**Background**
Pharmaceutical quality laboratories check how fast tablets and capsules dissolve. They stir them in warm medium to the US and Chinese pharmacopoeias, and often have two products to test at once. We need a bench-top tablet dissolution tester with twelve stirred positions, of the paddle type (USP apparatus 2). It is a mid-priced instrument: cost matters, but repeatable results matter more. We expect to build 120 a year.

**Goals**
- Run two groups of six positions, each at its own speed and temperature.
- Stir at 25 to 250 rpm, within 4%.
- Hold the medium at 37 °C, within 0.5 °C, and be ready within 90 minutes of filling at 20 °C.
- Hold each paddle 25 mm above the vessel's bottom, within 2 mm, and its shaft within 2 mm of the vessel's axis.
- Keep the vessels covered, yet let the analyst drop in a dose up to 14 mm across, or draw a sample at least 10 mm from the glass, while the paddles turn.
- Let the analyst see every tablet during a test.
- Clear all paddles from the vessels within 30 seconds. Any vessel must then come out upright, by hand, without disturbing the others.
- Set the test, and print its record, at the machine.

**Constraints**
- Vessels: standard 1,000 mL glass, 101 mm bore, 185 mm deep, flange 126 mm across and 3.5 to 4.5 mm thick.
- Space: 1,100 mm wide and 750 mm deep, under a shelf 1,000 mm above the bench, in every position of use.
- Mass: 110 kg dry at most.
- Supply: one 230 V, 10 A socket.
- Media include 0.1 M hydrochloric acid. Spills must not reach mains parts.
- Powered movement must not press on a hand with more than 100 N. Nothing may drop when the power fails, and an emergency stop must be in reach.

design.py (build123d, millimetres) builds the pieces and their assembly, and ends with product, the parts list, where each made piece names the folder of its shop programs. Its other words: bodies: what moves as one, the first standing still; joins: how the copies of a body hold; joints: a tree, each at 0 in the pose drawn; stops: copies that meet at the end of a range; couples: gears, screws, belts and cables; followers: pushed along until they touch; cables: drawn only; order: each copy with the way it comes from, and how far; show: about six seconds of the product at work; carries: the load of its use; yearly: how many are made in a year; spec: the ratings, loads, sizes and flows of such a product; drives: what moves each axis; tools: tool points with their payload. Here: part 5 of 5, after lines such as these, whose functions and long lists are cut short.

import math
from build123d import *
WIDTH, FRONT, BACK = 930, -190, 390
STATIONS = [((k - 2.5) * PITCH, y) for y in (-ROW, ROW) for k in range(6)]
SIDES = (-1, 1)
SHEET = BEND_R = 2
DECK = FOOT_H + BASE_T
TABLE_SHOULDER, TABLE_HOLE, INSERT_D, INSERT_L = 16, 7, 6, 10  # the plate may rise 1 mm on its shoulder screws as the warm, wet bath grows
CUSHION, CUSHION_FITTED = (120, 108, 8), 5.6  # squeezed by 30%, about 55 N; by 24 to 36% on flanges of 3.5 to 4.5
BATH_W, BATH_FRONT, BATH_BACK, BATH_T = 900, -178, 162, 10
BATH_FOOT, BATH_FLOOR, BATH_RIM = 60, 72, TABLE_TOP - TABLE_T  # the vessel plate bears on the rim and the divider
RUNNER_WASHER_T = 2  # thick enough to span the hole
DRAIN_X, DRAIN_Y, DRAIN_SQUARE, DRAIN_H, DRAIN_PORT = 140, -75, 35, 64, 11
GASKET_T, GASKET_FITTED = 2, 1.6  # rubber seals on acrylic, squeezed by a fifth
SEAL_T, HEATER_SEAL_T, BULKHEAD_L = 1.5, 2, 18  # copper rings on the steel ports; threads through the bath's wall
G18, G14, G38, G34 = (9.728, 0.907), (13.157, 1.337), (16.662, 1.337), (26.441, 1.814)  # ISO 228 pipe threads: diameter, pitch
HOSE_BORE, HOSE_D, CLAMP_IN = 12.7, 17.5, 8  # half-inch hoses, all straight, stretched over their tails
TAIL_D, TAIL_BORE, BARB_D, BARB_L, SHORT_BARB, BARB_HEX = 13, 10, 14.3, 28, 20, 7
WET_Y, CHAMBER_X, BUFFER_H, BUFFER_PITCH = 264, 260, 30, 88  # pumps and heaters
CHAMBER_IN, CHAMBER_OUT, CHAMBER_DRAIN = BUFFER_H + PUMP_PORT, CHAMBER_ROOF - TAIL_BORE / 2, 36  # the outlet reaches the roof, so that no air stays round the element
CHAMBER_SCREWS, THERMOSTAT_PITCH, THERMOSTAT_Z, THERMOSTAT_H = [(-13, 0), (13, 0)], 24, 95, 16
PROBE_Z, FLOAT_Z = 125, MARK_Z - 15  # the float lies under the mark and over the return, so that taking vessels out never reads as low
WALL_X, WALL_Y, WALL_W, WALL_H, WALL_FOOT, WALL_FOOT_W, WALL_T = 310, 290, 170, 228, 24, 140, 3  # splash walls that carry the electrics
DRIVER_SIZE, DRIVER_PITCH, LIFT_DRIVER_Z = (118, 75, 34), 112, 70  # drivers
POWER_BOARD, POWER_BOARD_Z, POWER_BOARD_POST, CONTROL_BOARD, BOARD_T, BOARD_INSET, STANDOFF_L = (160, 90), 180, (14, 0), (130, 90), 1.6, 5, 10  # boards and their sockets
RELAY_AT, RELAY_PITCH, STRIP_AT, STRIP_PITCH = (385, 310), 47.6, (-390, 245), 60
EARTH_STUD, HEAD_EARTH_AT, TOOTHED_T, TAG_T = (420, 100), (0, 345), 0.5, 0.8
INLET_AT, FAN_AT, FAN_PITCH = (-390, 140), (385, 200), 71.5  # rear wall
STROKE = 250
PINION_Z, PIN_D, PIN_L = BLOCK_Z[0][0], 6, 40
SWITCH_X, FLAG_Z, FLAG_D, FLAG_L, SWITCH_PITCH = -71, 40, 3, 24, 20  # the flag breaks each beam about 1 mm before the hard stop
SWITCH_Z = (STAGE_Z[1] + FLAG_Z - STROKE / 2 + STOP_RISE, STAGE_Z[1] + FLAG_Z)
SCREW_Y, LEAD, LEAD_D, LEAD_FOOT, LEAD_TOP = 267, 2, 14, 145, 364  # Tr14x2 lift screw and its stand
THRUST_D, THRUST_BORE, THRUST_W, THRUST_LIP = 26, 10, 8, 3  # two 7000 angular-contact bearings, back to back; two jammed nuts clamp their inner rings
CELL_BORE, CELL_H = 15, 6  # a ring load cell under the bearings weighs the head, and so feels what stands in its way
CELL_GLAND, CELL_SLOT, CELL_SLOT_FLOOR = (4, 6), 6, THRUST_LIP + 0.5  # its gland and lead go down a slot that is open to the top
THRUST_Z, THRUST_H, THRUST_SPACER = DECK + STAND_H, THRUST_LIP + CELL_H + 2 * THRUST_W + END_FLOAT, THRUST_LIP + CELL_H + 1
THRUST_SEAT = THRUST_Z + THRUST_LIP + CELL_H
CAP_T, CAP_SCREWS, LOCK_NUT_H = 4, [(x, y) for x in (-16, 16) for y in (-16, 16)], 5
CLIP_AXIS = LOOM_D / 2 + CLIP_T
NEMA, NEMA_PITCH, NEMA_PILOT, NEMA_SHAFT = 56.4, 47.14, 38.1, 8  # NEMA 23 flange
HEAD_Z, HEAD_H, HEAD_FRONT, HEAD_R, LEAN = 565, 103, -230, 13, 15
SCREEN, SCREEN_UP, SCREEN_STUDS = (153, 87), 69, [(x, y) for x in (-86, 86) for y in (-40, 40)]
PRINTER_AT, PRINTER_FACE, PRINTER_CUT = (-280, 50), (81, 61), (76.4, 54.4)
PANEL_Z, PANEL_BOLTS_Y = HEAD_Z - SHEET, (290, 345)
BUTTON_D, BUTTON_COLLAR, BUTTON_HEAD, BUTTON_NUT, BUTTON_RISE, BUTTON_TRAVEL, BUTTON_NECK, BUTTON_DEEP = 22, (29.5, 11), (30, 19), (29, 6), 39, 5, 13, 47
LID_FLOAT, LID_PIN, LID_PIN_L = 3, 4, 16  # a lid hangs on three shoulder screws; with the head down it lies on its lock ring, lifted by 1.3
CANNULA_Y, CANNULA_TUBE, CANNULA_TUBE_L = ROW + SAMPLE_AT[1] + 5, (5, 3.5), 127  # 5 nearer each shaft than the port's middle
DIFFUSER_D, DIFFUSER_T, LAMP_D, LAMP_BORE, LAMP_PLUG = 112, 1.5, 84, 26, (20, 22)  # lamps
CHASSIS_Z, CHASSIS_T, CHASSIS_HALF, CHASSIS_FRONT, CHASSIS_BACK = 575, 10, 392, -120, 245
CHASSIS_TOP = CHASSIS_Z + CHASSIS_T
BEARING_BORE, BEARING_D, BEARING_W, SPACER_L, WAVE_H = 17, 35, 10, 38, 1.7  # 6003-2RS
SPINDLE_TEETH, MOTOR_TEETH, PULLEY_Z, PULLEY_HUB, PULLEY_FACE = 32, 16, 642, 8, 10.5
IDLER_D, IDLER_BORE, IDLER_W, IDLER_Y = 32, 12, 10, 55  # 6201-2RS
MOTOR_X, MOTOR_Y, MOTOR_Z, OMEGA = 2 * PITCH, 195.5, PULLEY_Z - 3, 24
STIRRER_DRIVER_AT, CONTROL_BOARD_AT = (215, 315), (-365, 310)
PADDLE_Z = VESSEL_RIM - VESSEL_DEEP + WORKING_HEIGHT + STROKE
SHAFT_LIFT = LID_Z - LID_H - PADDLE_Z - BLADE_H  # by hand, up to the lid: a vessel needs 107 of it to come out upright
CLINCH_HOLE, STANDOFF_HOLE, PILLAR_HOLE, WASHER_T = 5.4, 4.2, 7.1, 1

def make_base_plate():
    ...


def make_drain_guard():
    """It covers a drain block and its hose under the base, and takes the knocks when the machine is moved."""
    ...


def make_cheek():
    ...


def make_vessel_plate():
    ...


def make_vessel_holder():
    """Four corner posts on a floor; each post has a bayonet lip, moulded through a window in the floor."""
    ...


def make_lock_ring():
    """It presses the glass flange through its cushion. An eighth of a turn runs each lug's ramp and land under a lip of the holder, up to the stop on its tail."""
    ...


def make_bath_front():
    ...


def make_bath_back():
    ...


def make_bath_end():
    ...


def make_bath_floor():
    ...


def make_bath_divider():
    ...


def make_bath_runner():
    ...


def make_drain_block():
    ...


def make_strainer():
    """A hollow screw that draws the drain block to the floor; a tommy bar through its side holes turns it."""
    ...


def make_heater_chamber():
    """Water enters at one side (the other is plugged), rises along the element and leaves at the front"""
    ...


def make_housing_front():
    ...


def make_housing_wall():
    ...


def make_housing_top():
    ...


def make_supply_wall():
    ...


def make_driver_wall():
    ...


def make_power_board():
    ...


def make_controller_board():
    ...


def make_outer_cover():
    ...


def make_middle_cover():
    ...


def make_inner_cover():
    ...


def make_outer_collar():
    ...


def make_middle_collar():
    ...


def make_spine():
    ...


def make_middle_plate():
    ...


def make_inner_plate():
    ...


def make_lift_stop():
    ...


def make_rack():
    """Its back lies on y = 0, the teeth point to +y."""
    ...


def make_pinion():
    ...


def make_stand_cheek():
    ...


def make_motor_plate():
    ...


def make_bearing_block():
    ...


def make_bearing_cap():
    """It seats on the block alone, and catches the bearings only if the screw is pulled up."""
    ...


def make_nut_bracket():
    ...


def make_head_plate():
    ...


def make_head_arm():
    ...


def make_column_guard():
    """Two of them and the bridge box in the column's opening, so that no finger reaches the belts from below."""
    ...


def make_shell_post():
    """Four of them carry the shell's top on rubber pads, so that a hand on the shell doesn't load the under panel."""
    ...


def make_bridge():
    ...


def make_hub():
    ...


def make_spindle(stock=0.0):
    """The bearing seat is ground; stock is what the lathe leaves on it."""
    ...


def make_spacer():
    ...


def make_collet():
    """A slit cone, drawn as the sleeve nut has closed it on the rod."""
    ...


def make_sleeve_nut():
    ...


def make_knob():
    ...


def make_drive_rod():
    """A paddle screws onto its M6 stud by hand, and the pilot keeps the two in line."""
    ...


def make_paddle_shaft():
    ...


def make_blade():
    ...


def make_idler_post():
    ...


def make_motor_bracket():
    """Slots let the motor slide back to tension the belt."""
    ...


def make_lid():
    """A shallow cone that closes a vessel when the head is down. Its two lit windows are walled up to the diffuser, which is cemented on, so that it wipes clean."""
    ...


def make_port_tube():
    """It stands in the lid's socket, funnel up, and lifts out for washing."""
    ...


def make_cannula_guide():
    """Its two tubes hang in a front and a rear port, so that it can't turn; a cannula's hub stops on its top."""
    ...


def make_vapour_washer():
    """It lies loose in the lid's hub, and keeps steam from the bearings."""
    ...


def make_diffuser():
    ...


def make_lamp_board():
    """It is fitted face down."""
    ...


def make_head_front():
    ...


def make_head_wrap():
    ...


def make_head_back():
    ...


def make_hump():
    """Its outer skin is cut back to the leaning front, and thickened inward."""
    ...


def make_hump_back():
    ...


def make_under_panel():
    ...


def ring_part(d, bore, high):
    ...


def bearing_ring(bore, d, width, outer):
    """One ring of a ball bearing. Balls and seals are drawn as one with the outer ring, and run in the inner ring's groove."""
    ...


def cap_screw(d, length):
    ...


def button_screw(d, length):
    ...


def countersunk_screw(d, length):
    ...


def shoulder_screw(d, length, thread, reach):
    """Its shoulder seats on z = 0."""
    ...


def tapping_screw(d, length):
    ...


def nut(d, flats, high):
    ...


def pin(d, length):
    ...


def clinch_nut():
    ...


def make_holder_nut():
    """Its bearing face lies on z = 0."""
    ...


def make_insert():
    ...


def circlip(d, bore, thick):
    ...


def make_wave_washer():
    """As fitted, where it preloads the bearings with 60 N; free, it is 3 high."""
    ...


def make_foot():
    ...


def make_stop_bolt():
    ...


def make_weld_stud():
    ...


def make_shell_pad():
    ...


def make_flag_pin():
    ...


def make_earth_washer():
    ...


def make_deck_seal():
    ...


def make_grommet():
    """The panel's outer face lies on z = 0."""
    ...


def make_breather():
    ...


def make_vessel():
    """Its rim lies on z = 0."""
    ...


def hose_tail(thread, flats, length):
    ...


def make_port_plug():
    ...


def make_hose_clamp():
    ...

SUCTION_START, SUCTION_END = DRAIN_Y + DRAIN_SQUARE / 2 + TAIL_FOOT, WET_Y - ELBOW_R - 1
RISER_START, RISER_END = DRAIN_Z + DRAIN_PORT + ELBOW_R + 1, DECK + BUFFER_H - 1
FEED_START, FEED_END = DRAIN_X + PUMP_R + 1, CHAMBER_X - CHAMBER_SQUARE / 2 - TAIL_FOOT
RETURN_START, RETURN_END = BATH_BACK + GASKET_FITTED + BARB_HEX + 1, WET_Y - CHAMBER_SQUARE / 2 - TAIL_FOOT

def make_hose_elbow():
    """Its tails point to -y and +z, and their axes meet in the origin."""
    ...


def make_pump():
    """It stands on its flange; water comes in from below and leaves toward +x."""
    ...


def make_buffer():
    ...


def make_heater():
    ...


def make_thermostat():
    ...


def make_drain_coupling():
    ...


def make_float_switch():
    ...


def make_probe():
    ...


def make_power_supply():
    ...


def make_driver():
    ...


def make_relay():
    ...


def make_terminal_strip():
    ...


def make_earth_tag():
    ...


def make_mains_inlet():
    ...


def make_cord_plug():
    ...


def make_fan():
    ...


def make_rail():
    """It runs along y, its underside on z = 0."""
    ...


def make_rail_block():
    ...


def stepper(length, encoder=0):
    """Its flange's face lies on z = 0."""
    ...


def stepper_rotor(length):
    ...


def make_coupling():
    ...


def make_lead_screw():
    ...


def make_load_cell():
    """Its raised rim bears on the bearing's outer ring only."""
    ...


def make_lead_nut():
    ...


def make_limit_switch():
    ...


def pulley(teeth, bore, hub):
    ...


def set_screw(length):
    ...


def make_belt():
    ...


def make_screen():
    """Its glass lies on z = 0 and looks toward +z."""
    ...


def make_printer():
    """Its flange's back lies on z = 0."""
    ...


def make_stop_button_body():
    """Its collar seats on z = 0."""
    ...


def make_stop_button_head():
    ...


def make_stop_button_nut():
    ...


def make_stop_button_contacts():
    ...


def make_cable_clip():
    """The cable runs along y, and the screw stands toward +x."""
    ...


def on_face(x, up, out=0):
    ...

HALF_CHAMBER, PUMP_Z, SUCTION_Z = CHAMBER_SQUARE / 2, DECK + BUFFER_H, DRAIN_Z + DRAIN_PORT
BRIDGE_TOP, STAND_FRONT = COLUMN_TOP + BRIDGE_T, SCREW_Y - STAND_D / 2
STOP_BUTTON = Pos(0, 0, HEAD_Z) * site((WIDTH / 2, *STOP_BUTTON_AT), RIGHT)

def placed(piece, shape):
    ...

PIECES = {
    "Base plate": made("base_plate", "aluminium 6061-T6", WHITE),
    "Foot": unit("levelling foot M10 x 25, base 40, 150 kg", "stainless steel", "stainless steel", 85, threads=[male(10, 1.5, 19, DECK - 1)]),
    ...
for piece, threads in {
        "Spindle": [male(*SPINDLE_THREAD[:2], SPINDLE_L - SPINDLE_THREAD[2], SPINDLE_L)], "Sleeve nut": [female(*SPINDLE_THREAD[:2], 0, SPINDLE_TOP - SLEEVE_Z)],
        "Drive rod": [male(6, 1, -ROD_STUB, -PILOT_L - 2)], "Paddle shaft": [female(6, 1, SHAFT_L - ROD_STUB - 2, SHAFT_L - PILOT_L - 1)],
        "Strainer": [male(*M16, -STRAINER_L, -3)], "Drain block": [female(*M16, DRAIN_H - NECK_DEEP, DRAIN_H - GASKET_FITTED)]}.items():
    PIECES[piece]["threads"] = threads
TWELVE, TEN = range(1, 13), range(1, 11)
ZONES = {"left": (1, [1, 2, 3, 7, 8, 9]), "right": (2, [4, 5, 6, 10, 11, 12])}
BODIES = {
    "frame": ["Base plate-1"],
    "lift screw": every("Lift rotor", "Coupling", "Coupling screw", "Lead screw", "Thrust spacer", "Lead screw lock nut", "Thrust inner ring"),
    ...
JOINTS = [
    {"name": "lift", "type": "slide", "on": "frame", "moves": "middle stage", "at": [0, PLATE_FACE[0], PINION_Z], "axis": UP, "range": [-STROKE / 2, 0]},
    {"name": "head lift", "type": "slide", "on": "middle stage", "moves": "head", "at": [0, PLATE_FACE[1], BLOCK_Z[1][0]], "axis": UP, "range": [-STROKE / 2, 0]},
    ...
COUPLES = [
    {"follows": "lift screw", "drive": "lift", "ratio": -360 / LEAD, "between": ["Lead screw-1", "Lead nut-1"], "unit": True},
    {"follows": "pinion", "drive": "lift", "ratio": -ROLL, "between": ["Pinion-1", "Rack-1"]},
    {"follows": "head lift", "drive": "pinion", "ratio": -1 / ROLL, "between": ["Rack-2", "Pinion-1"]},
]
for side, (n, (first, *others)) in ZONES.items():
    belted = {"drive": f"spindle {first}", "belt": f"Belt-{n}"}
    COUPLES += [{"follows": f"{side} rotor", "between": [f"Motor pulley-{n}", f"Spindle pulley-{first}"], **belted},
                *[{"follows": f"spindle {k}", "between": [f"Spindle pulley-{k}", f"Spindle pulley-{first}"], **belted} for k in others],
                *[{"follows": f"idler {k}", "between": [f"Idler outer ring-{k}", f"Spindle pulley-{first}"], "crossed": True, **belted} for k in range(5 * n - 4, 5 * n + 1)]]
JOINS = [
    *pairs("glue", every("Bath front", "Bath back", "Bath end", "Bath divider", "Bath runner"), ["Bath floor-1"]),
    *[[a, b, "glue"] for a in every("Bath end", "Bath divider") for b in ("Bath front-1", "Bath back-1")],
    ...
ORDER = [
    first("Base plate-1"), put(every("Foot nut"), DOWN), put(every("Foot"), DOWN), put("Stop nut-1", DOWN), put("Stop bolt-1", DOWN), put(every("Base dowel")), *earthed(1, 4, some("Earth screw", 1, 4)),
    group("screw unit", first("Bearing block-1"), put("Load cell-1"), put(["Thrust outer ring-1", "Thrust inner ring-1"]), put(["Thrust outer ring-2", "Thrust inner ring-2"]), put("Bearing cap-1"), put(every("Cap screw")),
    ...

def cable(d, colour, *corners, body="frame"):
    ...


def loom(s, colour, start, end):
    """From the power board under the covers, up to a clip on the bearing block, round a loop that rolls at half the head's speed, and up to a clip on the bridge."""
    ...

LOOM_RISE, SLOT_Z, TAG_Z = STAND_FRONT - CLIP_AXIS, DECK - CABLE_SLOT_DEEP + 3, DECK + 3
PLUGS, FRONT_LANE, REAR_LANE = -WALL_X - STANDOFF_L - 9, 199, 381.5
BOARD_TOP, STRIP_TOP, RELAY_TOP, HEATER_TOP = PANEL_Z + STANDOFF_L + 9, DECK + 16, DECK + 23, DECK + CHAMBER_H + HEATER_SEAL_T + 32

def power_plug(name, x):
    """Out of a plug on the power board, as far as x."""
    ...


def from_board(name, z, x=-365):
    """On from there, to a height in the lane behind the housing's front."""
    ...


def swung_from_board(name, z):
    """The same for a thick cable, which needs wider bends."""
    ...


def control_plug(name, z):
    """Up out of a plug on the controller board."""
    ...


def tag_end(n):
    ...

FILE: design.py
def zone_cables(s):
    x, relay, lane, k = s * CHAMBER_X, s * RELAY_AT[0], 125 + 5 * s, (s + 1) / 2
    leads, grommet, tail, side = WET_Y + HALF_CHAMBER + THERMOSTAT_H, s * DRAIN_X, BATH_BACK + GASKET_FITTED + 9, "R" if k else "L"
    return [
        cable(2.5, "brown", (-402 + 8 * k, 245, STRIP_TOP), (-402 + 8 * k, 245, 90 + 4 * k), (-402 + 8 * k, REAR_LANE, 90 + 4 * k), (-330, REAR_LANE, 90 + 4 * k), (-300, REAR_LANE, lane - 12), (x, REAR_LANE, lane - 12), (x, 330, 135), (x, leads, 135)),
        cable(2.5, "brown", (x, leads, 145), (x, REAR_LANE, 145), (s * 335, REAR_LANE, 145), (relay + 12, 332, 110), (relay + 12, 332, RELAY_TOP)),
        cable(2.5, "black", (relay - 12, 332, RELAY_TOP), (relay - 12, 332, 120), (s * 330, REAR_LANE, 152), (x, REAR_LANE, 152), (x, 340, 225), (x, WET_Y + 6, 225), (x, WET_Y + 6, HEATER_TOP)),
        cable(4.5, "blue", (x, WET_Y - 5, HEATER_TOP), (x, WET_Y - 5, 240 + 6 * k), (x, REAR_LANE, 240 + 6 * k), (-440 + 6 * k, REAR_LANE, 240 + 6 * k), (-440 + 6 * k, 245, 240 + 6 * k), (-440 + 6 * k, 245, 120), (-411 + 30 * k, 245, 95), (-411 + 30 * k, 245, STRIP_TOP)),
        cable(3.5, "black", *from_board(f"pump {side}", 257 + 4 * k, -350 - 5 * k), (grommet, FRONT_LANE, 257 + 4 * k), (grommet, WET_Y, 257 + 4 * k), (grommet, WET_Y, PUMP_Z + 95)),
        cable(4, "white", *from_board(f"float {side}", 187 + 5 * k, -355 - 5 * k), (grommet - 40, FRONT_LANE, 187 + 5 * k), (grommet - 16, 216, FLOAT_Z + 2), (grommet + 2, 216, FLOAT_Z + 2), (grommet + 1, tail + 3, FLOAT_Z + 1)),
        cable(4, "grey", *from_board(f"probe {side}", 197 + 5 * k, -365 - 5 * k), (grommet - 48, FRONT_LANE, 197 + 5 * k), (grommet - 24, 222, FLOAT_Z - 2), (grommet - 2, 222, FLOAT_Z - 2), (grommet - 2, tail + 6, FLOAT_Z - 2), (grommet, tail, PROBE_Z + 2)),
        cable(4, "red", *(from_board("relay R", 208, -376) + [(relay, FRONT_LANE, 208)] if k else power_plug("relay L", relay)), (relay, 290, 170), (relay + 10, 290, 100), (relay + 10, 290, RELAY_TOP)),
    ]


def up_the_spine(low, high):
    """The last runs of the limit switches' leads. The upper one passes its switch and enters it from above, out of the flag's way."""
    return ([(-62, 355, 49), (-62, 355, low - 30), (SWITCH_X, 358, low - 14), (SWITCH_X, 358, low - 4)],
            [(-89, 357, 49), (-89, 357, high + 20), (-66.5, 357, high + 20), (-66.5, 357, high + 4)])


def stirrer_cables(s):
    x, motor, k = s * STIRRER_DRIVER_AT[0], s * MOTOR_X, (s + 1) / 2
    plug = STIRRER_DRIVER_AT[1] - DRIVER_SIZE[1] / 2 + 5
    return [
        cable(6.5, "grey", *control_plug("stirrer R" if k else "stirrer L", 625 + 10 * k), (-290, 372 + 8 * k, 625 + 25 * k), (x, 372 + 8 * k, 625 + 25 * k), (x, plug, 625 + 25 * k), (x, plug, HEAD_Z + 16), body="head"),
        cable(4.5, "black", (x + s * 30, plug, HEAD_Z + 16), (x + s * 30, plug, 615), (motor, 255, 615), (motor, MOTOR_Y + NEMA / 2, 600), body="head"),
        cable(3, "grey", (x + s * 15, plug, HEAD_Z + 16), (x + s * 15, plug, 605), (x + s * 15, 262, 605), (motor, 262, 570.5), (motor, MOTOR_Y + 21, 570.5), body="head"),
    ]


def lamp_plug(station, x):
    """A point on the line through a lamp board's two sockets."""
    return station[0] + x, station[1] + math.copysign(LAMP_PLUG[1], station[1]), LAMP_Z


LAMP_Z = CHASSIS_Z - 5
CABLES = [
    cable(7, "white", (INLET_AT[0] - 8, BACK + 13, INLET_AT[1] + 15), (-475, BACK + 13, INLET_AT[1] + 15), (-570, BACK + 13, 85), (-640, BACK + 13, 3.5), (-680, BACK + 13, 3.5)),
    # The hood's four leads (mains, two earths, fan) each lie in a loop that lets it slide 220 back.
    cable(6, "black", (INLET_AT[0], BACK - 26, INLET_AT[1]), (INLET_AT[0], 330, INLET_AT[1]), (-452, 330, 150), (-452, 330, 228), (-452, 280, 228), (-452, 280, 145), (-386, 245, 145), (-386, 245, STRIP_TOP)),
    cable(2.5, "green", (INLET_AT[0] - 8, BACK - 26, INLET_AT[1] - 10), (-398, 350, 130), (-430, 350, 130), (-430, 270, 130), (-430, 270, 110), (-430, 350, 110), (-415, 350, 76), (-380, 350, 76), (-380, 365, TAG_Z), tag_end(1)),
    cable(2.5, "green", tag_end(3), (429, 365, TAG_Z), (429, 240, TAG_Z), (429, 240, 68), (*tag_end(6)[:2], 60), tag_end(6)),
    cable(4, "black", *from_board("fan", 240, -378), (440, FRONT_LANE, 240), (440, 345, 240), (440, 345, 205), (440, 230, 205), (440, 230, 175), (440, 375, 175), (440, 375, 215), (FAN_AT[0] + 40, 375, 215)),
    cable(2.5, "green", tag_end(2), (-425, 298, TAG_Z), (-425, 298, 80), (-377, 252, 80), (-377, 252, STRIP_TOP)),
    cable(2.5, "green", tag_end(4), (EARTH_STUD[0], tag_end(4)[1], TAG_Z), (*tag_end(7)[:2], 60), tag_end(7)),
    cable(6, "black", (-369, 245, STRIP_TOP), (-369, 245, 102), (-369, REAR_LANE, 102), (365, REAR_LANE, 102), (365, 320, 102), (365, 320, 264), (WALL_X + 18, 320, 264)),
    cable(7, "red", *swung_from_board("supply", 272), (365, FRONT_LANE, 272), (365, 260, 264), (WALL_X + 18, 260, 264)),
    *zone_cables(-1), *zone_cables(1),
    cable(6.5, "grey", *power_plug("lift", -380), (-380, 257, 140), (-WALL_X - 18, 257, 140)),
    cable(4.5, "black", (-WALL_X - 18, 257, 100), (-355, 257, 100), (-355, FRONT_LANE, 110), (-112, FRONT_LANE, 110), (-112, 224, 80), (-112, 224, SLOT_Z), (0, 224, SLOT_Z), (0, 224, 69), (0, SCREW_Y - NEMA / 2, 69)),
    *[cable(3.5, "black", *from_board("limit high" if k else "limit low", 222 + 4 * k, -345 - 4 * k), (-104, FRONT_LANE, 222 + 4 * k), (-104, y, 200), (-104, y, SLOT_Z), (-89, y, SLOT_Z), (-76, y, 49),
            (-53 - 4 * k, y, 49), *end) for k, (y, end) in enumerate(zip((239.5, 243), up_the_spine(*SWITCH_Z)))],
    cable(2.5, "grey", *from_board("load cell", 180, -340), (-200, FRONT_LANE, 180), (-117, FRONT_LANE, 160), (-117, 229.5, 130), (-117, 229.5, SLOT_Z), (-44, 229.5, SLOT_Z), (-44, 229.5, 58), (-44, SCREW_Y, 58),
          (-44, SCREW_Y, THRUST_SEAT - CELL_H / 2), (-THRUST_D / 2 - CELL_GLAND[1], SCREW_Y, THRUST_SEAT - CELL_H / 2)),
    loom(-1, "black", [*swung_from_board("head", 250), (-110, FRONT_LANE, 250)], control_plug("supply", BRIDGE_TOP + CLIP_AXIS)[::-1]),
    loom(1, "grey", [*from_board("link", 214, -384), (110, FRONT_LANE, 218)], [(-25, 325, 659), *control_plug("link", 659)[::-1]]),
    cable(2.5, "green", tag_end(5), (-45, HEAD_EARTH_AT[1], BRIDGE_TOP + 3), (-70, 333, 654), *[(x, y + 5, z) for x, y, z in control_plug("supply", 654)[::-1]], body="head"),
    *stirrer_cables(-1), *stirrer_cables(1),
    cable(4, "grey", *control_plug("screen", 620), (-410, -140, 620), (0, -140, 625), tuple(on_face(0, SCREEN_UP, -SHEET - 15).position), body="head"),
    cable(4, "black", *control_plug("printer", 605), (-402, 240, 605), (-402, -132, 605), (PRINTER_AT[0], -132, 605), tuple(on_face(*PRINTER_AT, -50).position), body="head"),
    cable(4.5, "yellow", *control_plug("stop", 612), (-406, 250, 612), (-406, -135, 612), *[tuple((STOP_BUTTON * Pos(5, y, 8 - BUTTON_DEEP)).position) for y in (38, 19)], body="head"),
    cable(3.5, "white", *control_plug("lamps", 605), (-355, 249, 605), (-355, 249, LAMP_Z), (-355, 165, LAMP_Z), (-400, 130, LAMP_Z), lamp_plug(STATIONS[6], -50), lamp_plug(STATIONS[6], -LAMP_PLUG[0]), body="head"),
    *[cable(4, "white", lamp_plug(a, LAMP_PLUG[0]), lamp_plug(b, -LAMP_PLUG[0]), body="head") for a, b in zip(STATIONS, STATIONS[1:]) if a[1] == b[1]],
    cable(4, "white", lamp_plug(STATIONS[11], LAMP_PLUG[0]), lamp_plug(STATIONS[11], 55), lamp_plug(STATIONS[5], 55), lamp_plug(STATIONS[5], LAMP_PLUG[0]), body="head"),
]

if __name__ == "__main__":
    assembly = Compound(children=[
        *placed("Base plate", make_base_plate()),  # Base plate
        *placed("Foot", make_foot()),  # Foot
        *placed("Foot nut", nut(10, 16, 8.4)),  # Foot nut
        *placed("Stop nut", nut(6, 10, 5.2)),  # Stop nut
        *placed("Stop bolt", make_stop_bolt()),  # Stop bolt
        *placed("Base dowel", pin(5, 20)),  # Base dowel
        *placed("Drain guard", make_drain_guard()),  # Drain guard
        *placed("Drain guard screw", button_screw(4, 8)),  # Drain guard screw
        *placed("Earth washer", make_earth_washer()),  # Earth washer
        *placed("Earth tag", make_earth_tag()),  # Earth tag
        *placed("Earth screw", cap_screw(4, 10)),  # Earth screw
        *placed("Earth stud", pin(4, 12)),  # Earth stud
        *placed("Earth nut", nut(4, 7, 3.2)),  # Earth nut
        *placed("Stand cheek", make_stand_cheek()),  # Stand cheek
        *placed("Stand foot screw", cap_screw(5, 25)),  # Stand foot screw
        *placed("Motor plate", make_motor_plate()),  # Motor plate
        *placed("Motor plate screw", cap_screw(4, 16)),  # Motor plate screw
        *placed("Lift motor", stepper(76)),  # Lift motor
        *placed("Lift rotor", stepper_rotor(76)),  # Lift rotor
        *placed("Lift motor screw", cap_screw(4, 12)),  # Lift motor screw
        *placed("Coupling", make_coupling()),  # Coupling
        *placed("Coupling screw", set_screw(8)),  # Coupling screw
        *placed("Bearing block", make_bearing_block()),  # Bearing block
        *placed("Bearing block screw", cap_screw(5, 35)),  # Bearing block screw
        *placed("Load cell", make_load_cell()),  # Load cell
        *placed("Thrust outer ring", bearing_ring(THRUST_BORE, THRUST_D, THRUST_W, outer=True)),  # Thrust outer ring
        *placed("Thrust inner ring", bearing_ring(THRUST_BORE, THRUST_D, THRUST_W, outer=False)),  # Thrust inner ring
        *placed("Bearing cap", make_bearing_cap()),  # Bearing cap
        *placed("Cap screw", button_screw(3, 10)),  # Cap screw
        *placed("Lead screw", make_lead_screw()),  # Lead screw
        *placed("Thrust spacer", ring_part(14, THRUST_BORE + 0.1, THRUST_SPACER)),  # Thrust spacer
        *placed("Lead screw lock nut", nut(10, 16, LOCK_NUT_H)),  # Lead screw lock nut
        *placed("Lead nut", make_lead_nut()),  # Lead nut
        *placed("Lead nut screw", cap_screw(4, 25)),  # Lead nut screw
        *placed("Cable clip", make_cable_clip()),  # Cable clip
        *placed("Clip screw", button_screw(4, 10)),  # Clip screw
        *placed("Spine", make_spine()),  # Spine
        *placed("Spine screw", cap_screw(8, 30)),  # Spine screw
        *placed("Middle plate", make_middle_plate()),  # Middle plate
        *placed("Inner plate", make_inner_plate()),  # Inner plate
        *placed("Rail", make_rail()),  # Rail
        *placed("Rail screw", cap_screw(3, 12)),  # Rail screw
        *placed("Rail block", make_rail_block()),  # Rail block
        *placed("Block screw", cap_screw(3, 10)),  # Block screw
        *placed("Rack", make_rack()),  # Rack
        *placed("Rack screw", cap_screw(4, 12)),  # Rack screw
        *placed("Pinion", make_pinion()),  # Pinion
        *placed("Pinion pin", pin(PIN_D, PIN_L)),  # Pinion pin
        *placed("Flag pin", make_flag_pin()),  # Flag pin
        *placed("Lift stop", make_lift_stop()),  # Lift stop
        *placed("Lift stop screw", cap_screw(5, 16)),  # Lift stop screw
        *placed("Limit switch", make_limit_switch()),  # Limit switch
        *placed("Switch screw", cap_screw(3, 8)),  # Switch screw
        *placed("Nut bracket", make_nut_bracket()),  # Nut bracket
        *placed("Bracket screw", cap_screw(6, 20)),  # Bracket screw
        *placed("Outer cover", make_outer_cover()),  # Outer cover
        *placed("Middle cover", make_middle_cover()),  # Middle cover
        *placed("Inner cover", make_inner_cover()),  # Inner cover
        *placed("Cover screw", countersunk_screw(3, 10)),  # Cover screw
        *placed("Cover foot screw", cap_screw(4, 25)),  # Cover foot screw
        *placed("Outer collar", make_outer_collar()),  # Outer collar
        *placed("Middle collar", make_middle_collar()),  # Middle collar
        *placed("Collar screw", countersunk_screw(3, 16)),  # Collar screw
        *placed("Deck seal", make_deck_seal()),  # Deck seal
        *placed("Housing front", make_housing_front()),  # Housing front
        *placed("Housing front screw", button_screw(4, 10)),  # Housing front screw
        *placed("Grommet", make_grommet()),  # Grommet
        *placed("Housing wall", make_housing_wall()),  # Housing wall
        *placed("Housing top", make_housing_top()),  # Housing top
        *placed("Hood nut", clinch_nut()),  # Hood nut
        *placed("Hood screw", cap_screw(4, 20)),  # Hood screw
        *placed("Breather", make_breather()),  # Breather
        *placed("Mains inlet", make_mains_inlet()),  # Mains inlet
        *placed("Cord plug", make_cord_plug()),  # Cord plug
        *placed("Fan", make_fan()),  # Fan
        *placed("Fan screw", tapping_screw(5, 10)),  # Fan screw
        *placed("Driver wall", make_driver_wall()),  # Driver wall
        *placed("Supply wall", make_supply_wall()),  # Supply wall
        *placed("Wall screw", button_screw(4, 12)),  # Wall screw
        *placed("Power supply", make_power_supply()),  # Power supply
        *placed("Supply washer", ring_part(12, 4.3, WASHER_T)),  # Supply washer
        *placed("Supply screw", button_screw(4, 8)),  # Supply screw
        *placed("Lift driver", make_driver()),  # Lift driver
        *placed("Driver stud", pin(4, 12)),  # Driver stud
        *placed("Driver nut", nut(4, 7, 3.2)),  # Driver nut
        *placed("Standoff", ring_part(STANDOFF_HOLE, 3, STANDOFF_L)),  # Standoff
        *placed("Power board", make_power_board()),  # Power board
        *placed("Board screw", button_screw(3, 10)),  # Board screw
        *placed("Heater relay", make_relay()),  # Heater relay
        *placed("Relay screw", cap_screw(4, 12)),  # Relay screw
        *placed("Terminal strip", make_terminal_strip()),  # Terminal strip
        *placed("Strip screw", cap_screw(3, 12)),  # Strip screw
        *placed("Pump buffer", make_buffer()),  # Pump buffer
        *placed("Pump", make_pump()),  # Pump
        *placed("Pump screw", cap_screw(4, 10)),  # Pump screw
        *placed("Heater chamber", make_heater_chamber()),  # Heater chamber
        *placed("Chamber screw", cap_screw(5, 25)),  # Chamber screw
        *placed("Heater seal", ring_part(32, 27.2, HEATER_SEAL_T)),  # Heater seal
        *placed("Heater", make_heater()),  # Heater
        *placed("Thermostat", make_thermostat()),  # Thermostat
        *placed("Thermostat screw", cap_screw(3, 6)),  # Thermostat screw
        *placed("Port seal", ring_part(21, 17.2, SEAL_T)),  # Port seal
        *placed("Port plug", make_port_plug()),  # Port plug
        *placed("Coupling seal", ring_part(18, 14.2, SEAL_T)),  # Coupling seal
        *placed("Drain coupling", make_drain_coupling()),  # Drain coupling
        *placed("Hose tail", hose_tail(8, 19, BARB_L)),  # Hose tail
        *placed("Suction hose", ring_part(HOSE_D, HOSE_BORE, SUCTION_END - SUCTION_START)),  # Suction hose
        *placed("Hose elbow", make_hose_elbow()),  # Hose elbow
        *placed("Riser hose", ring_part(HOSE_D, HOSE_BORE, RISER_END - RISER_START)),  # Riser hose
        *placed("Feed hose", ring_part(HOSE_D, HOSE_BORE, FEED_END - FEED_START)),  # Feed hose
        *placed("Return hose", ring_part(HOSE_D, HOSE_BORE, RETURN_END - RETURN_START)),  # Return hose
        *placed("Hose clamp", make_hose_clamp()),  # Hose clamp
        *placed("Bath floor", make_bath_floor()),  # Bath floor
        *placed("Bath front", make_bath_front()),  # Bath front
        *placed("Bath back", make_bath_back()),  # Bath back
        *placed("Bath end", make_bath_end()),  # Bath end
        *placed("Bath divider", make_bath_divider()),  # Bath divider
        *placed("Bath runner", make_bath_runner()),  # Bath runner
        *placed("Runner washer", ring_part(15, 5.3, RUNNER_WASHER_T)),  # Runner washer
        *placed("Runner screw", cap_screw(5, 30)),  # Runner screw
        *placed("Strainer", make_strainer()),  # Strainer
        *placed("Drain gasket", ring_part(24, 16, GASKET_T)),  # Drain gasket
        *placed("Drain block", make_drain_block()),  # Drain block
        *placed("Wall gasket", ring_part(24, 17, GASKET_T)),  # Wall gasket
        *placed("Return tail", hose_tail(BULKHEAD_L, 24, SHORT_BARB)),  # Return tail
        *placed("Float switch", make_float_switch()),  # Float switch
        *placed("Wall nut", nut(G38[0], 22, 4.5)),  # Wall nut
        *placed("Probe gasket", ring_part(17, 10, GASKET_T)),  # Probe gasket
        *placed("Temperature probe", make_probe()),  # Temperature probe
        *placed("Probe nut", nut(G18[0], 14, 3.5)),  # Probe nut
        *placed("Cheek", make_cheek()),  # Cheek
        *placed("Cheek screw", cap_screw(5, 30)),  # Cheek screw
        *placed("Vessel plate", make_vessel_plate()),  # Vessel plate
        *placed("Table dowel", pin(5, 20)),  # Table dowel
        *placed("Table insert", make_insert()),  # Table insert
        *placed("Table screw", shoulder_screw(6, TABLE_SHOULDER, 5, 9.5)),  # Table screw
        *placed("Vessel holder", make_vessel_holder()),  # Vessel holder
        *placed("Holder nut", make_holder_nut()),  # Holder nut
        *placed("Holder screw", cap_screw(3, 25)),  # Holder screw
        *placed("Vessel", make_vessel()),  # Vessel
        *placed("Lock ring", make_lock_ring()),  # Lock ring
        *placed("Ring cushion", ring_part(*CUSHION)),  # Ring cushion
        *placed("Hub", make_hub()),  # Hub
        *placed("Hub screw", cap_screw(4, 12)),  # Hub screw
        *placed("Spindle", make_spindle()),  # Spindle
        *placed("Spindle outer ring", bearing_ring(BEARING_BORE, BEARING_D, BEARING_W, outer=True)),  # Spindle outer ring
        *placed("Spindle inner ring", bearing_ring(BEARING_BORE, BEARING_D, BEARING_W, outer=False)),  # Spindle inner ring
        *placed("Spacer", make_spacer()),  # Spacer
        *placed("Spindle circlip", circlip(20.8, 16.2, 1)),  # Spindle circlip
        *placed("Wave washer", make_wave_washer()),  # Wave washer
        *placed("Hub circlip", circlip(37, 30.2, 1.5)),  # Hub circlip
        *placed("Spindle pulley", pulley(SPINDLE_TEETH, BEARING_BORE, 30)),  # Spindle pulley
        *placed("Pulley screw", set_screw(6)),  # Pulley screw
        *placed("Collet", make_collet()),  # Collet
        *placed("Sleeve nut", make_sleeve_nut()),  # Sleeve nut
        *placed("Knob", make_knob()),  # Knob
        *placed("Knob screw", set_screw(5)),  # Knob screw
        *placed("Drive rod", make_drive_rod()),  # Drive rod
        *placed("Paddle shaft", make_paddle_shaft()),  # Paddle shaft
        *placed("Blade", make_blade()),  # Blade
        *placed("Idler post", make_idler_post()),  # Idler post
        *placed("Idler inner ring", bearing_ring(IDLER_BORE, IDLER_D, IDLER_W, outer=False)),  # Idler inner ring
        *placed("Idler outer ring", bearing_ring(IDLER_BORE, IDLER_D, IDLER_W, outer=True)),  # Idler outer ring
        *placed("Idler circlip", circlip(15.1, 11.5, 1)),  # Idler circlip
        *placed("Post screw", countersunk_screw(6, 20)),  # Post screw
        *placed("Motor bracket", make_motor_bracket()),  # Motor bracket
        *placed("Mount washer", ring_part(12, 4.3, WASHER_T)),  # Mount washer
        *placed("Mount screw", button_screw(4, 12)),  # Mount screw
        *placed("Motor nut", clinch_nut()),  # Motor nut
        *placed("Motor screw", cap_screw(4, 10)),  # Motor screw
        *placed("Stirrer motor", stepper(56, 14)),  # Stirrer motor
        *placed("Stirrer rotor", stepper_rotor(56)),  # Stirrer rotor
        *placed("Motor pulley", pulley(MOTOR_TEETH, NEMA_SHAFT, 20)),  # Motor pulley
        *placed("Belt", make_belt()),  # Belt
        *placed("Head plate", make_head_plate()),  # Head plate
        *placed("Head arm", make_head_arm()),  # Head arm
        *placed("Arm screw", cap_screw(6, 20)),  # Arm screw
        *placed("Head dowel", pin(5, 16)),  # Head dowel
        *placed("Column guard", make_column_guard()),  # Column guard
        *placed("Guard screw", button_screw(4, 10)),  # Guard screw
        *placed("Bridge", make_bridge()),  # Bridge
        *placed("Bridge screw", cap_screw(6, 25)),  # Bridge screw
        *placed("Cover top screw", cap_screw(4, 20)),  # Cover top screw
        *placed("Shell post", make_shell_post()),  # Shell post
        *placed("Shell pad", make_shell_pad()),  # Shell pad
        *placed("Pillar", ring_part(PILLAR_HOLE, 4, CHASSIS_Z - PANEL_Z)),  # Pillar
        *placed("Pillar screw", cap_screw(4, 16)),  # Pillar screw
        *placed("Under panel", make_under_panel()),  # Under panel
        *placed("Panel screw", button_screw(4, 8)),  # Panel screw
        *placed("Panel spacer", ring_part(10, 5.3, CHASSIS_TOP - HEAD_Z)),  # Panel spacer
        *placed("Panel bolt", cap_screw(5, 35)),  # Panel bolt
        *placed("Lamp board", make_lamp_board()),  # Lamp board
        *placed("Lid", make_lid()),  # Lid
        *placed("Diffuser", make_diffuser()),  # Diffuser
        *placed("Vapour washer", make_vapour_washer()),  # Vapour washer
        *placed("Lid screw", shoulder_screw(LID_PIN, LID_PIN_L, 3, 7)),  # Lid screw
        *placed("Port tube", make_port_tube()),  # Port tube
        *placed("Cannula guide", make_cannula_guide()),  # Cannula guide
        *placed("Cannula tube", ring_part(*CANNULA_TUBE, CANNULA_TUBE_L)),  # Cannula tube
        *placed("Stirrer driver", make_driver()),  # Stirrer driver
        *placed("Controller board", make_controller_board()),  # Controller board
        *placed("Head wrap", make_head_wrap()),  # Head wrap
        *placed("Head front", make_head_front()),  # Head front
        *placed("Head back", make_head_back()),  # Head back
        *placed("Hump", make_hump()),  # Hump
        *placed("Hump back", make_hump_back()),  # Hump back
        *placed("Shell nut", clinch_nut()),  # Shell nut
        *placed("Screen stud", make_weld_stud()),  # Screen stud
        *placed("Screen", make_screen()),  # Screen
        *placed("Screen nut", nut(3, 5.5, 2.4)),  # Screen nut
        *placed("Printer", make_printer()),  # Printer
        *placed("Stop button body", make_stop_button_body()),  # Stop button body
        *placed("Stop button head", make_stop_button_head()),  # Stop button head
        *placed("Stop button nut", make_stop_button_nut()),  # Stop button nut
        *placed("Stop button contacts", make_stop_button_contacts()),  # Stop button contacts
    ])

product = {
    "name": "Twelve-position tablet dissolution tester",
    "yearly": 120,
    "pieces": PIECES,
    "bodies": BODIES,
    "joins": JOINS,
    "joints": JOINTS,
    "couples": COUPLES,
    "stops": [{"joint": "lift", "at": -STROKE / 2, "between": ["Middle plate-1", "Stop bolt-1"]}, {"joint": "lift", "at": 0, "between": ["Lift stop-2", "Lift stop-1"]},
              *[stop for k in TWELVE for stop in ({"joint": f"shaft height {k}.slide", "at": 0, "between": [f"Knob-{k}", f"Sleeve nut-{k}"]},
                                                  {"joint": f"shaft height {k}.slide", "at": SHAFT_LIFT, "between": [f"Blade-{k}", f"Lid-{k}"]},
                                                  {"joint": f"lid {k}", "at": 0, "between": [f"Lid-{k}", f"Lid screw-{3 * k}"]},
                                                  {"joint": f"lid {k}", "at": LID_FLOAT, "between": [f"Lid-{k}", "Under panel-1"]})]],
    "followers": [{"joint": f"lid {k}", "between": [f"Lid-{k}", f"Lock ring-{k}"], "toward": -1} for k in TWELVE],
    # Lift: half of 1.9 N m on a 2 mm lead at 28% gives 830 N, and 1,660 N at most; at 2.8 degrees the screw locks itself.
    # The head moves at 15 mm/s, and only while its key on the screen is held. The power board reads the load cell 80 times a second: 50 N against the head
    # (100 N at the screw) stops the lift within 0.5 mm and backs it off 20 mm. Past the low beam it steps on slowly, until the cell feels the hard stop.
    # Stirrers: half of 1.2 N m through 2:1, 25 to 250 rpm, clockwise seen from above.
    "drives": [{"joint": "lift", "by": ["Lift motor-1", "Lift rotor-1"], "rated": 830, "peak": 1660, "speed": 7.5},
               *[{"joint": f"spindle {ks[0]}", "by": [f"Stirrer motor-{n}", f"Stirrer rotor-{n}"], "rated": 1.2, "peak": 2.4, "speed": 1500} for n, ks in ZONES.values()]],

    "tools": [{"on": f"Blade-{ks[0]}", "at": [*STATIONS[ks[0] - 1], PADDLE_Z], "payload_kg": 0.1} for _, ks in ZONES.values()],
    # 230 V, 5.3 A: cord, switched inlet with a T6.3 A fuse, terminal strip. On the wet side of the splash walls every mains part is potted.
    #   Each heater (500 W, 2.2 A): strip, thermostat, relay, element with thermal fuse; neutral and earth return in one cable.
    #   Earth: inlet to the base; from screws of their own there to hood, housing front and strip; from the strip to heaters and supply, and on by the black loom to the bridge.
    # 24 V 14.6 A: supply to the power board, 11.5 A at most, on two pins a pole. Three fused branches:
    #   10 A: the black loom (7 A and earth) to the controller board.  5 A: stop relay, lift driver (2.8 A), lift motor.
    #   3 A: two pumps (0.8 A each, with tacho); fan; two limit switches; the heater relays' inputs, each through its float switch, and on only while its pump's tacho reads true.
    #   Each tacho reaches the processor through a blocking diode, since it floats to 24 V while its pump is off.
    #   The power board also reads the load cell (HX711) and two four-wire Pt1000 probes (MAX31865, 0.05% reference, 0.03 K a count).
    # Stop button, by the yellow cable: one contact feeds the stirrers' stop relay; the other, through the grey loom (with RS-485), feeds the lift's. No processor lies between.
    # In the head, 24 V from the controller board: 8 A fuse, stop relay, two closed-loop drivers (2.8 A each), each with a motor cable and an encoder cable; 2 A fuse, twelve lamp boards in a chain (0.45 A).
    # Cores, in mm2: supply cable 5 x 0.75, two to a pole; black loom 3 x 0.75, high-flex; each driver's cable 2 x 0.75 and 4 x 0.34.
    # 5 V 3 A from the controller board's converter: screen and printer, each with its serial line. 3.3 V on each board for its processor.
    "cables": CABLES,
    "order": ORDER,
    "show": [{"move": {"lift": -STROKE / 2}, "seconds": 2}, {"light": True, "seconds": 0.5}, {"move": {"spindle 1": -720, "spindle 4": -1080}, "seconds": 2.5, "steady": True}, {"move": {"lift": 0}, "seconds": 1.5}],
    "carries": [{"on": ["Bath floor-1"], "newtons": 480}, {"on": ["Vessel plate-1"], "newtons": 120}],  # bath water, and the medium in the vessels
    "spec": {"size": [WIDTH + BUTTON_RISE, None, None], "grams": 86000,
             "volts": 230, "watts": 1200, "hot": {"Heater-1": 95, "Heater-2": 95},  # the sheaths, in flowing water
             "flows": [{"of": "water", "bar": 0.3, "in": [s * DRAIN_X, DRAIN_Y, BATH_FLOOR], "out": [s * CHAMBER_X, BATH_BACK - 4, DECK + CHAMBER_OUT], "bore": 6} for s in SIDES]},
}
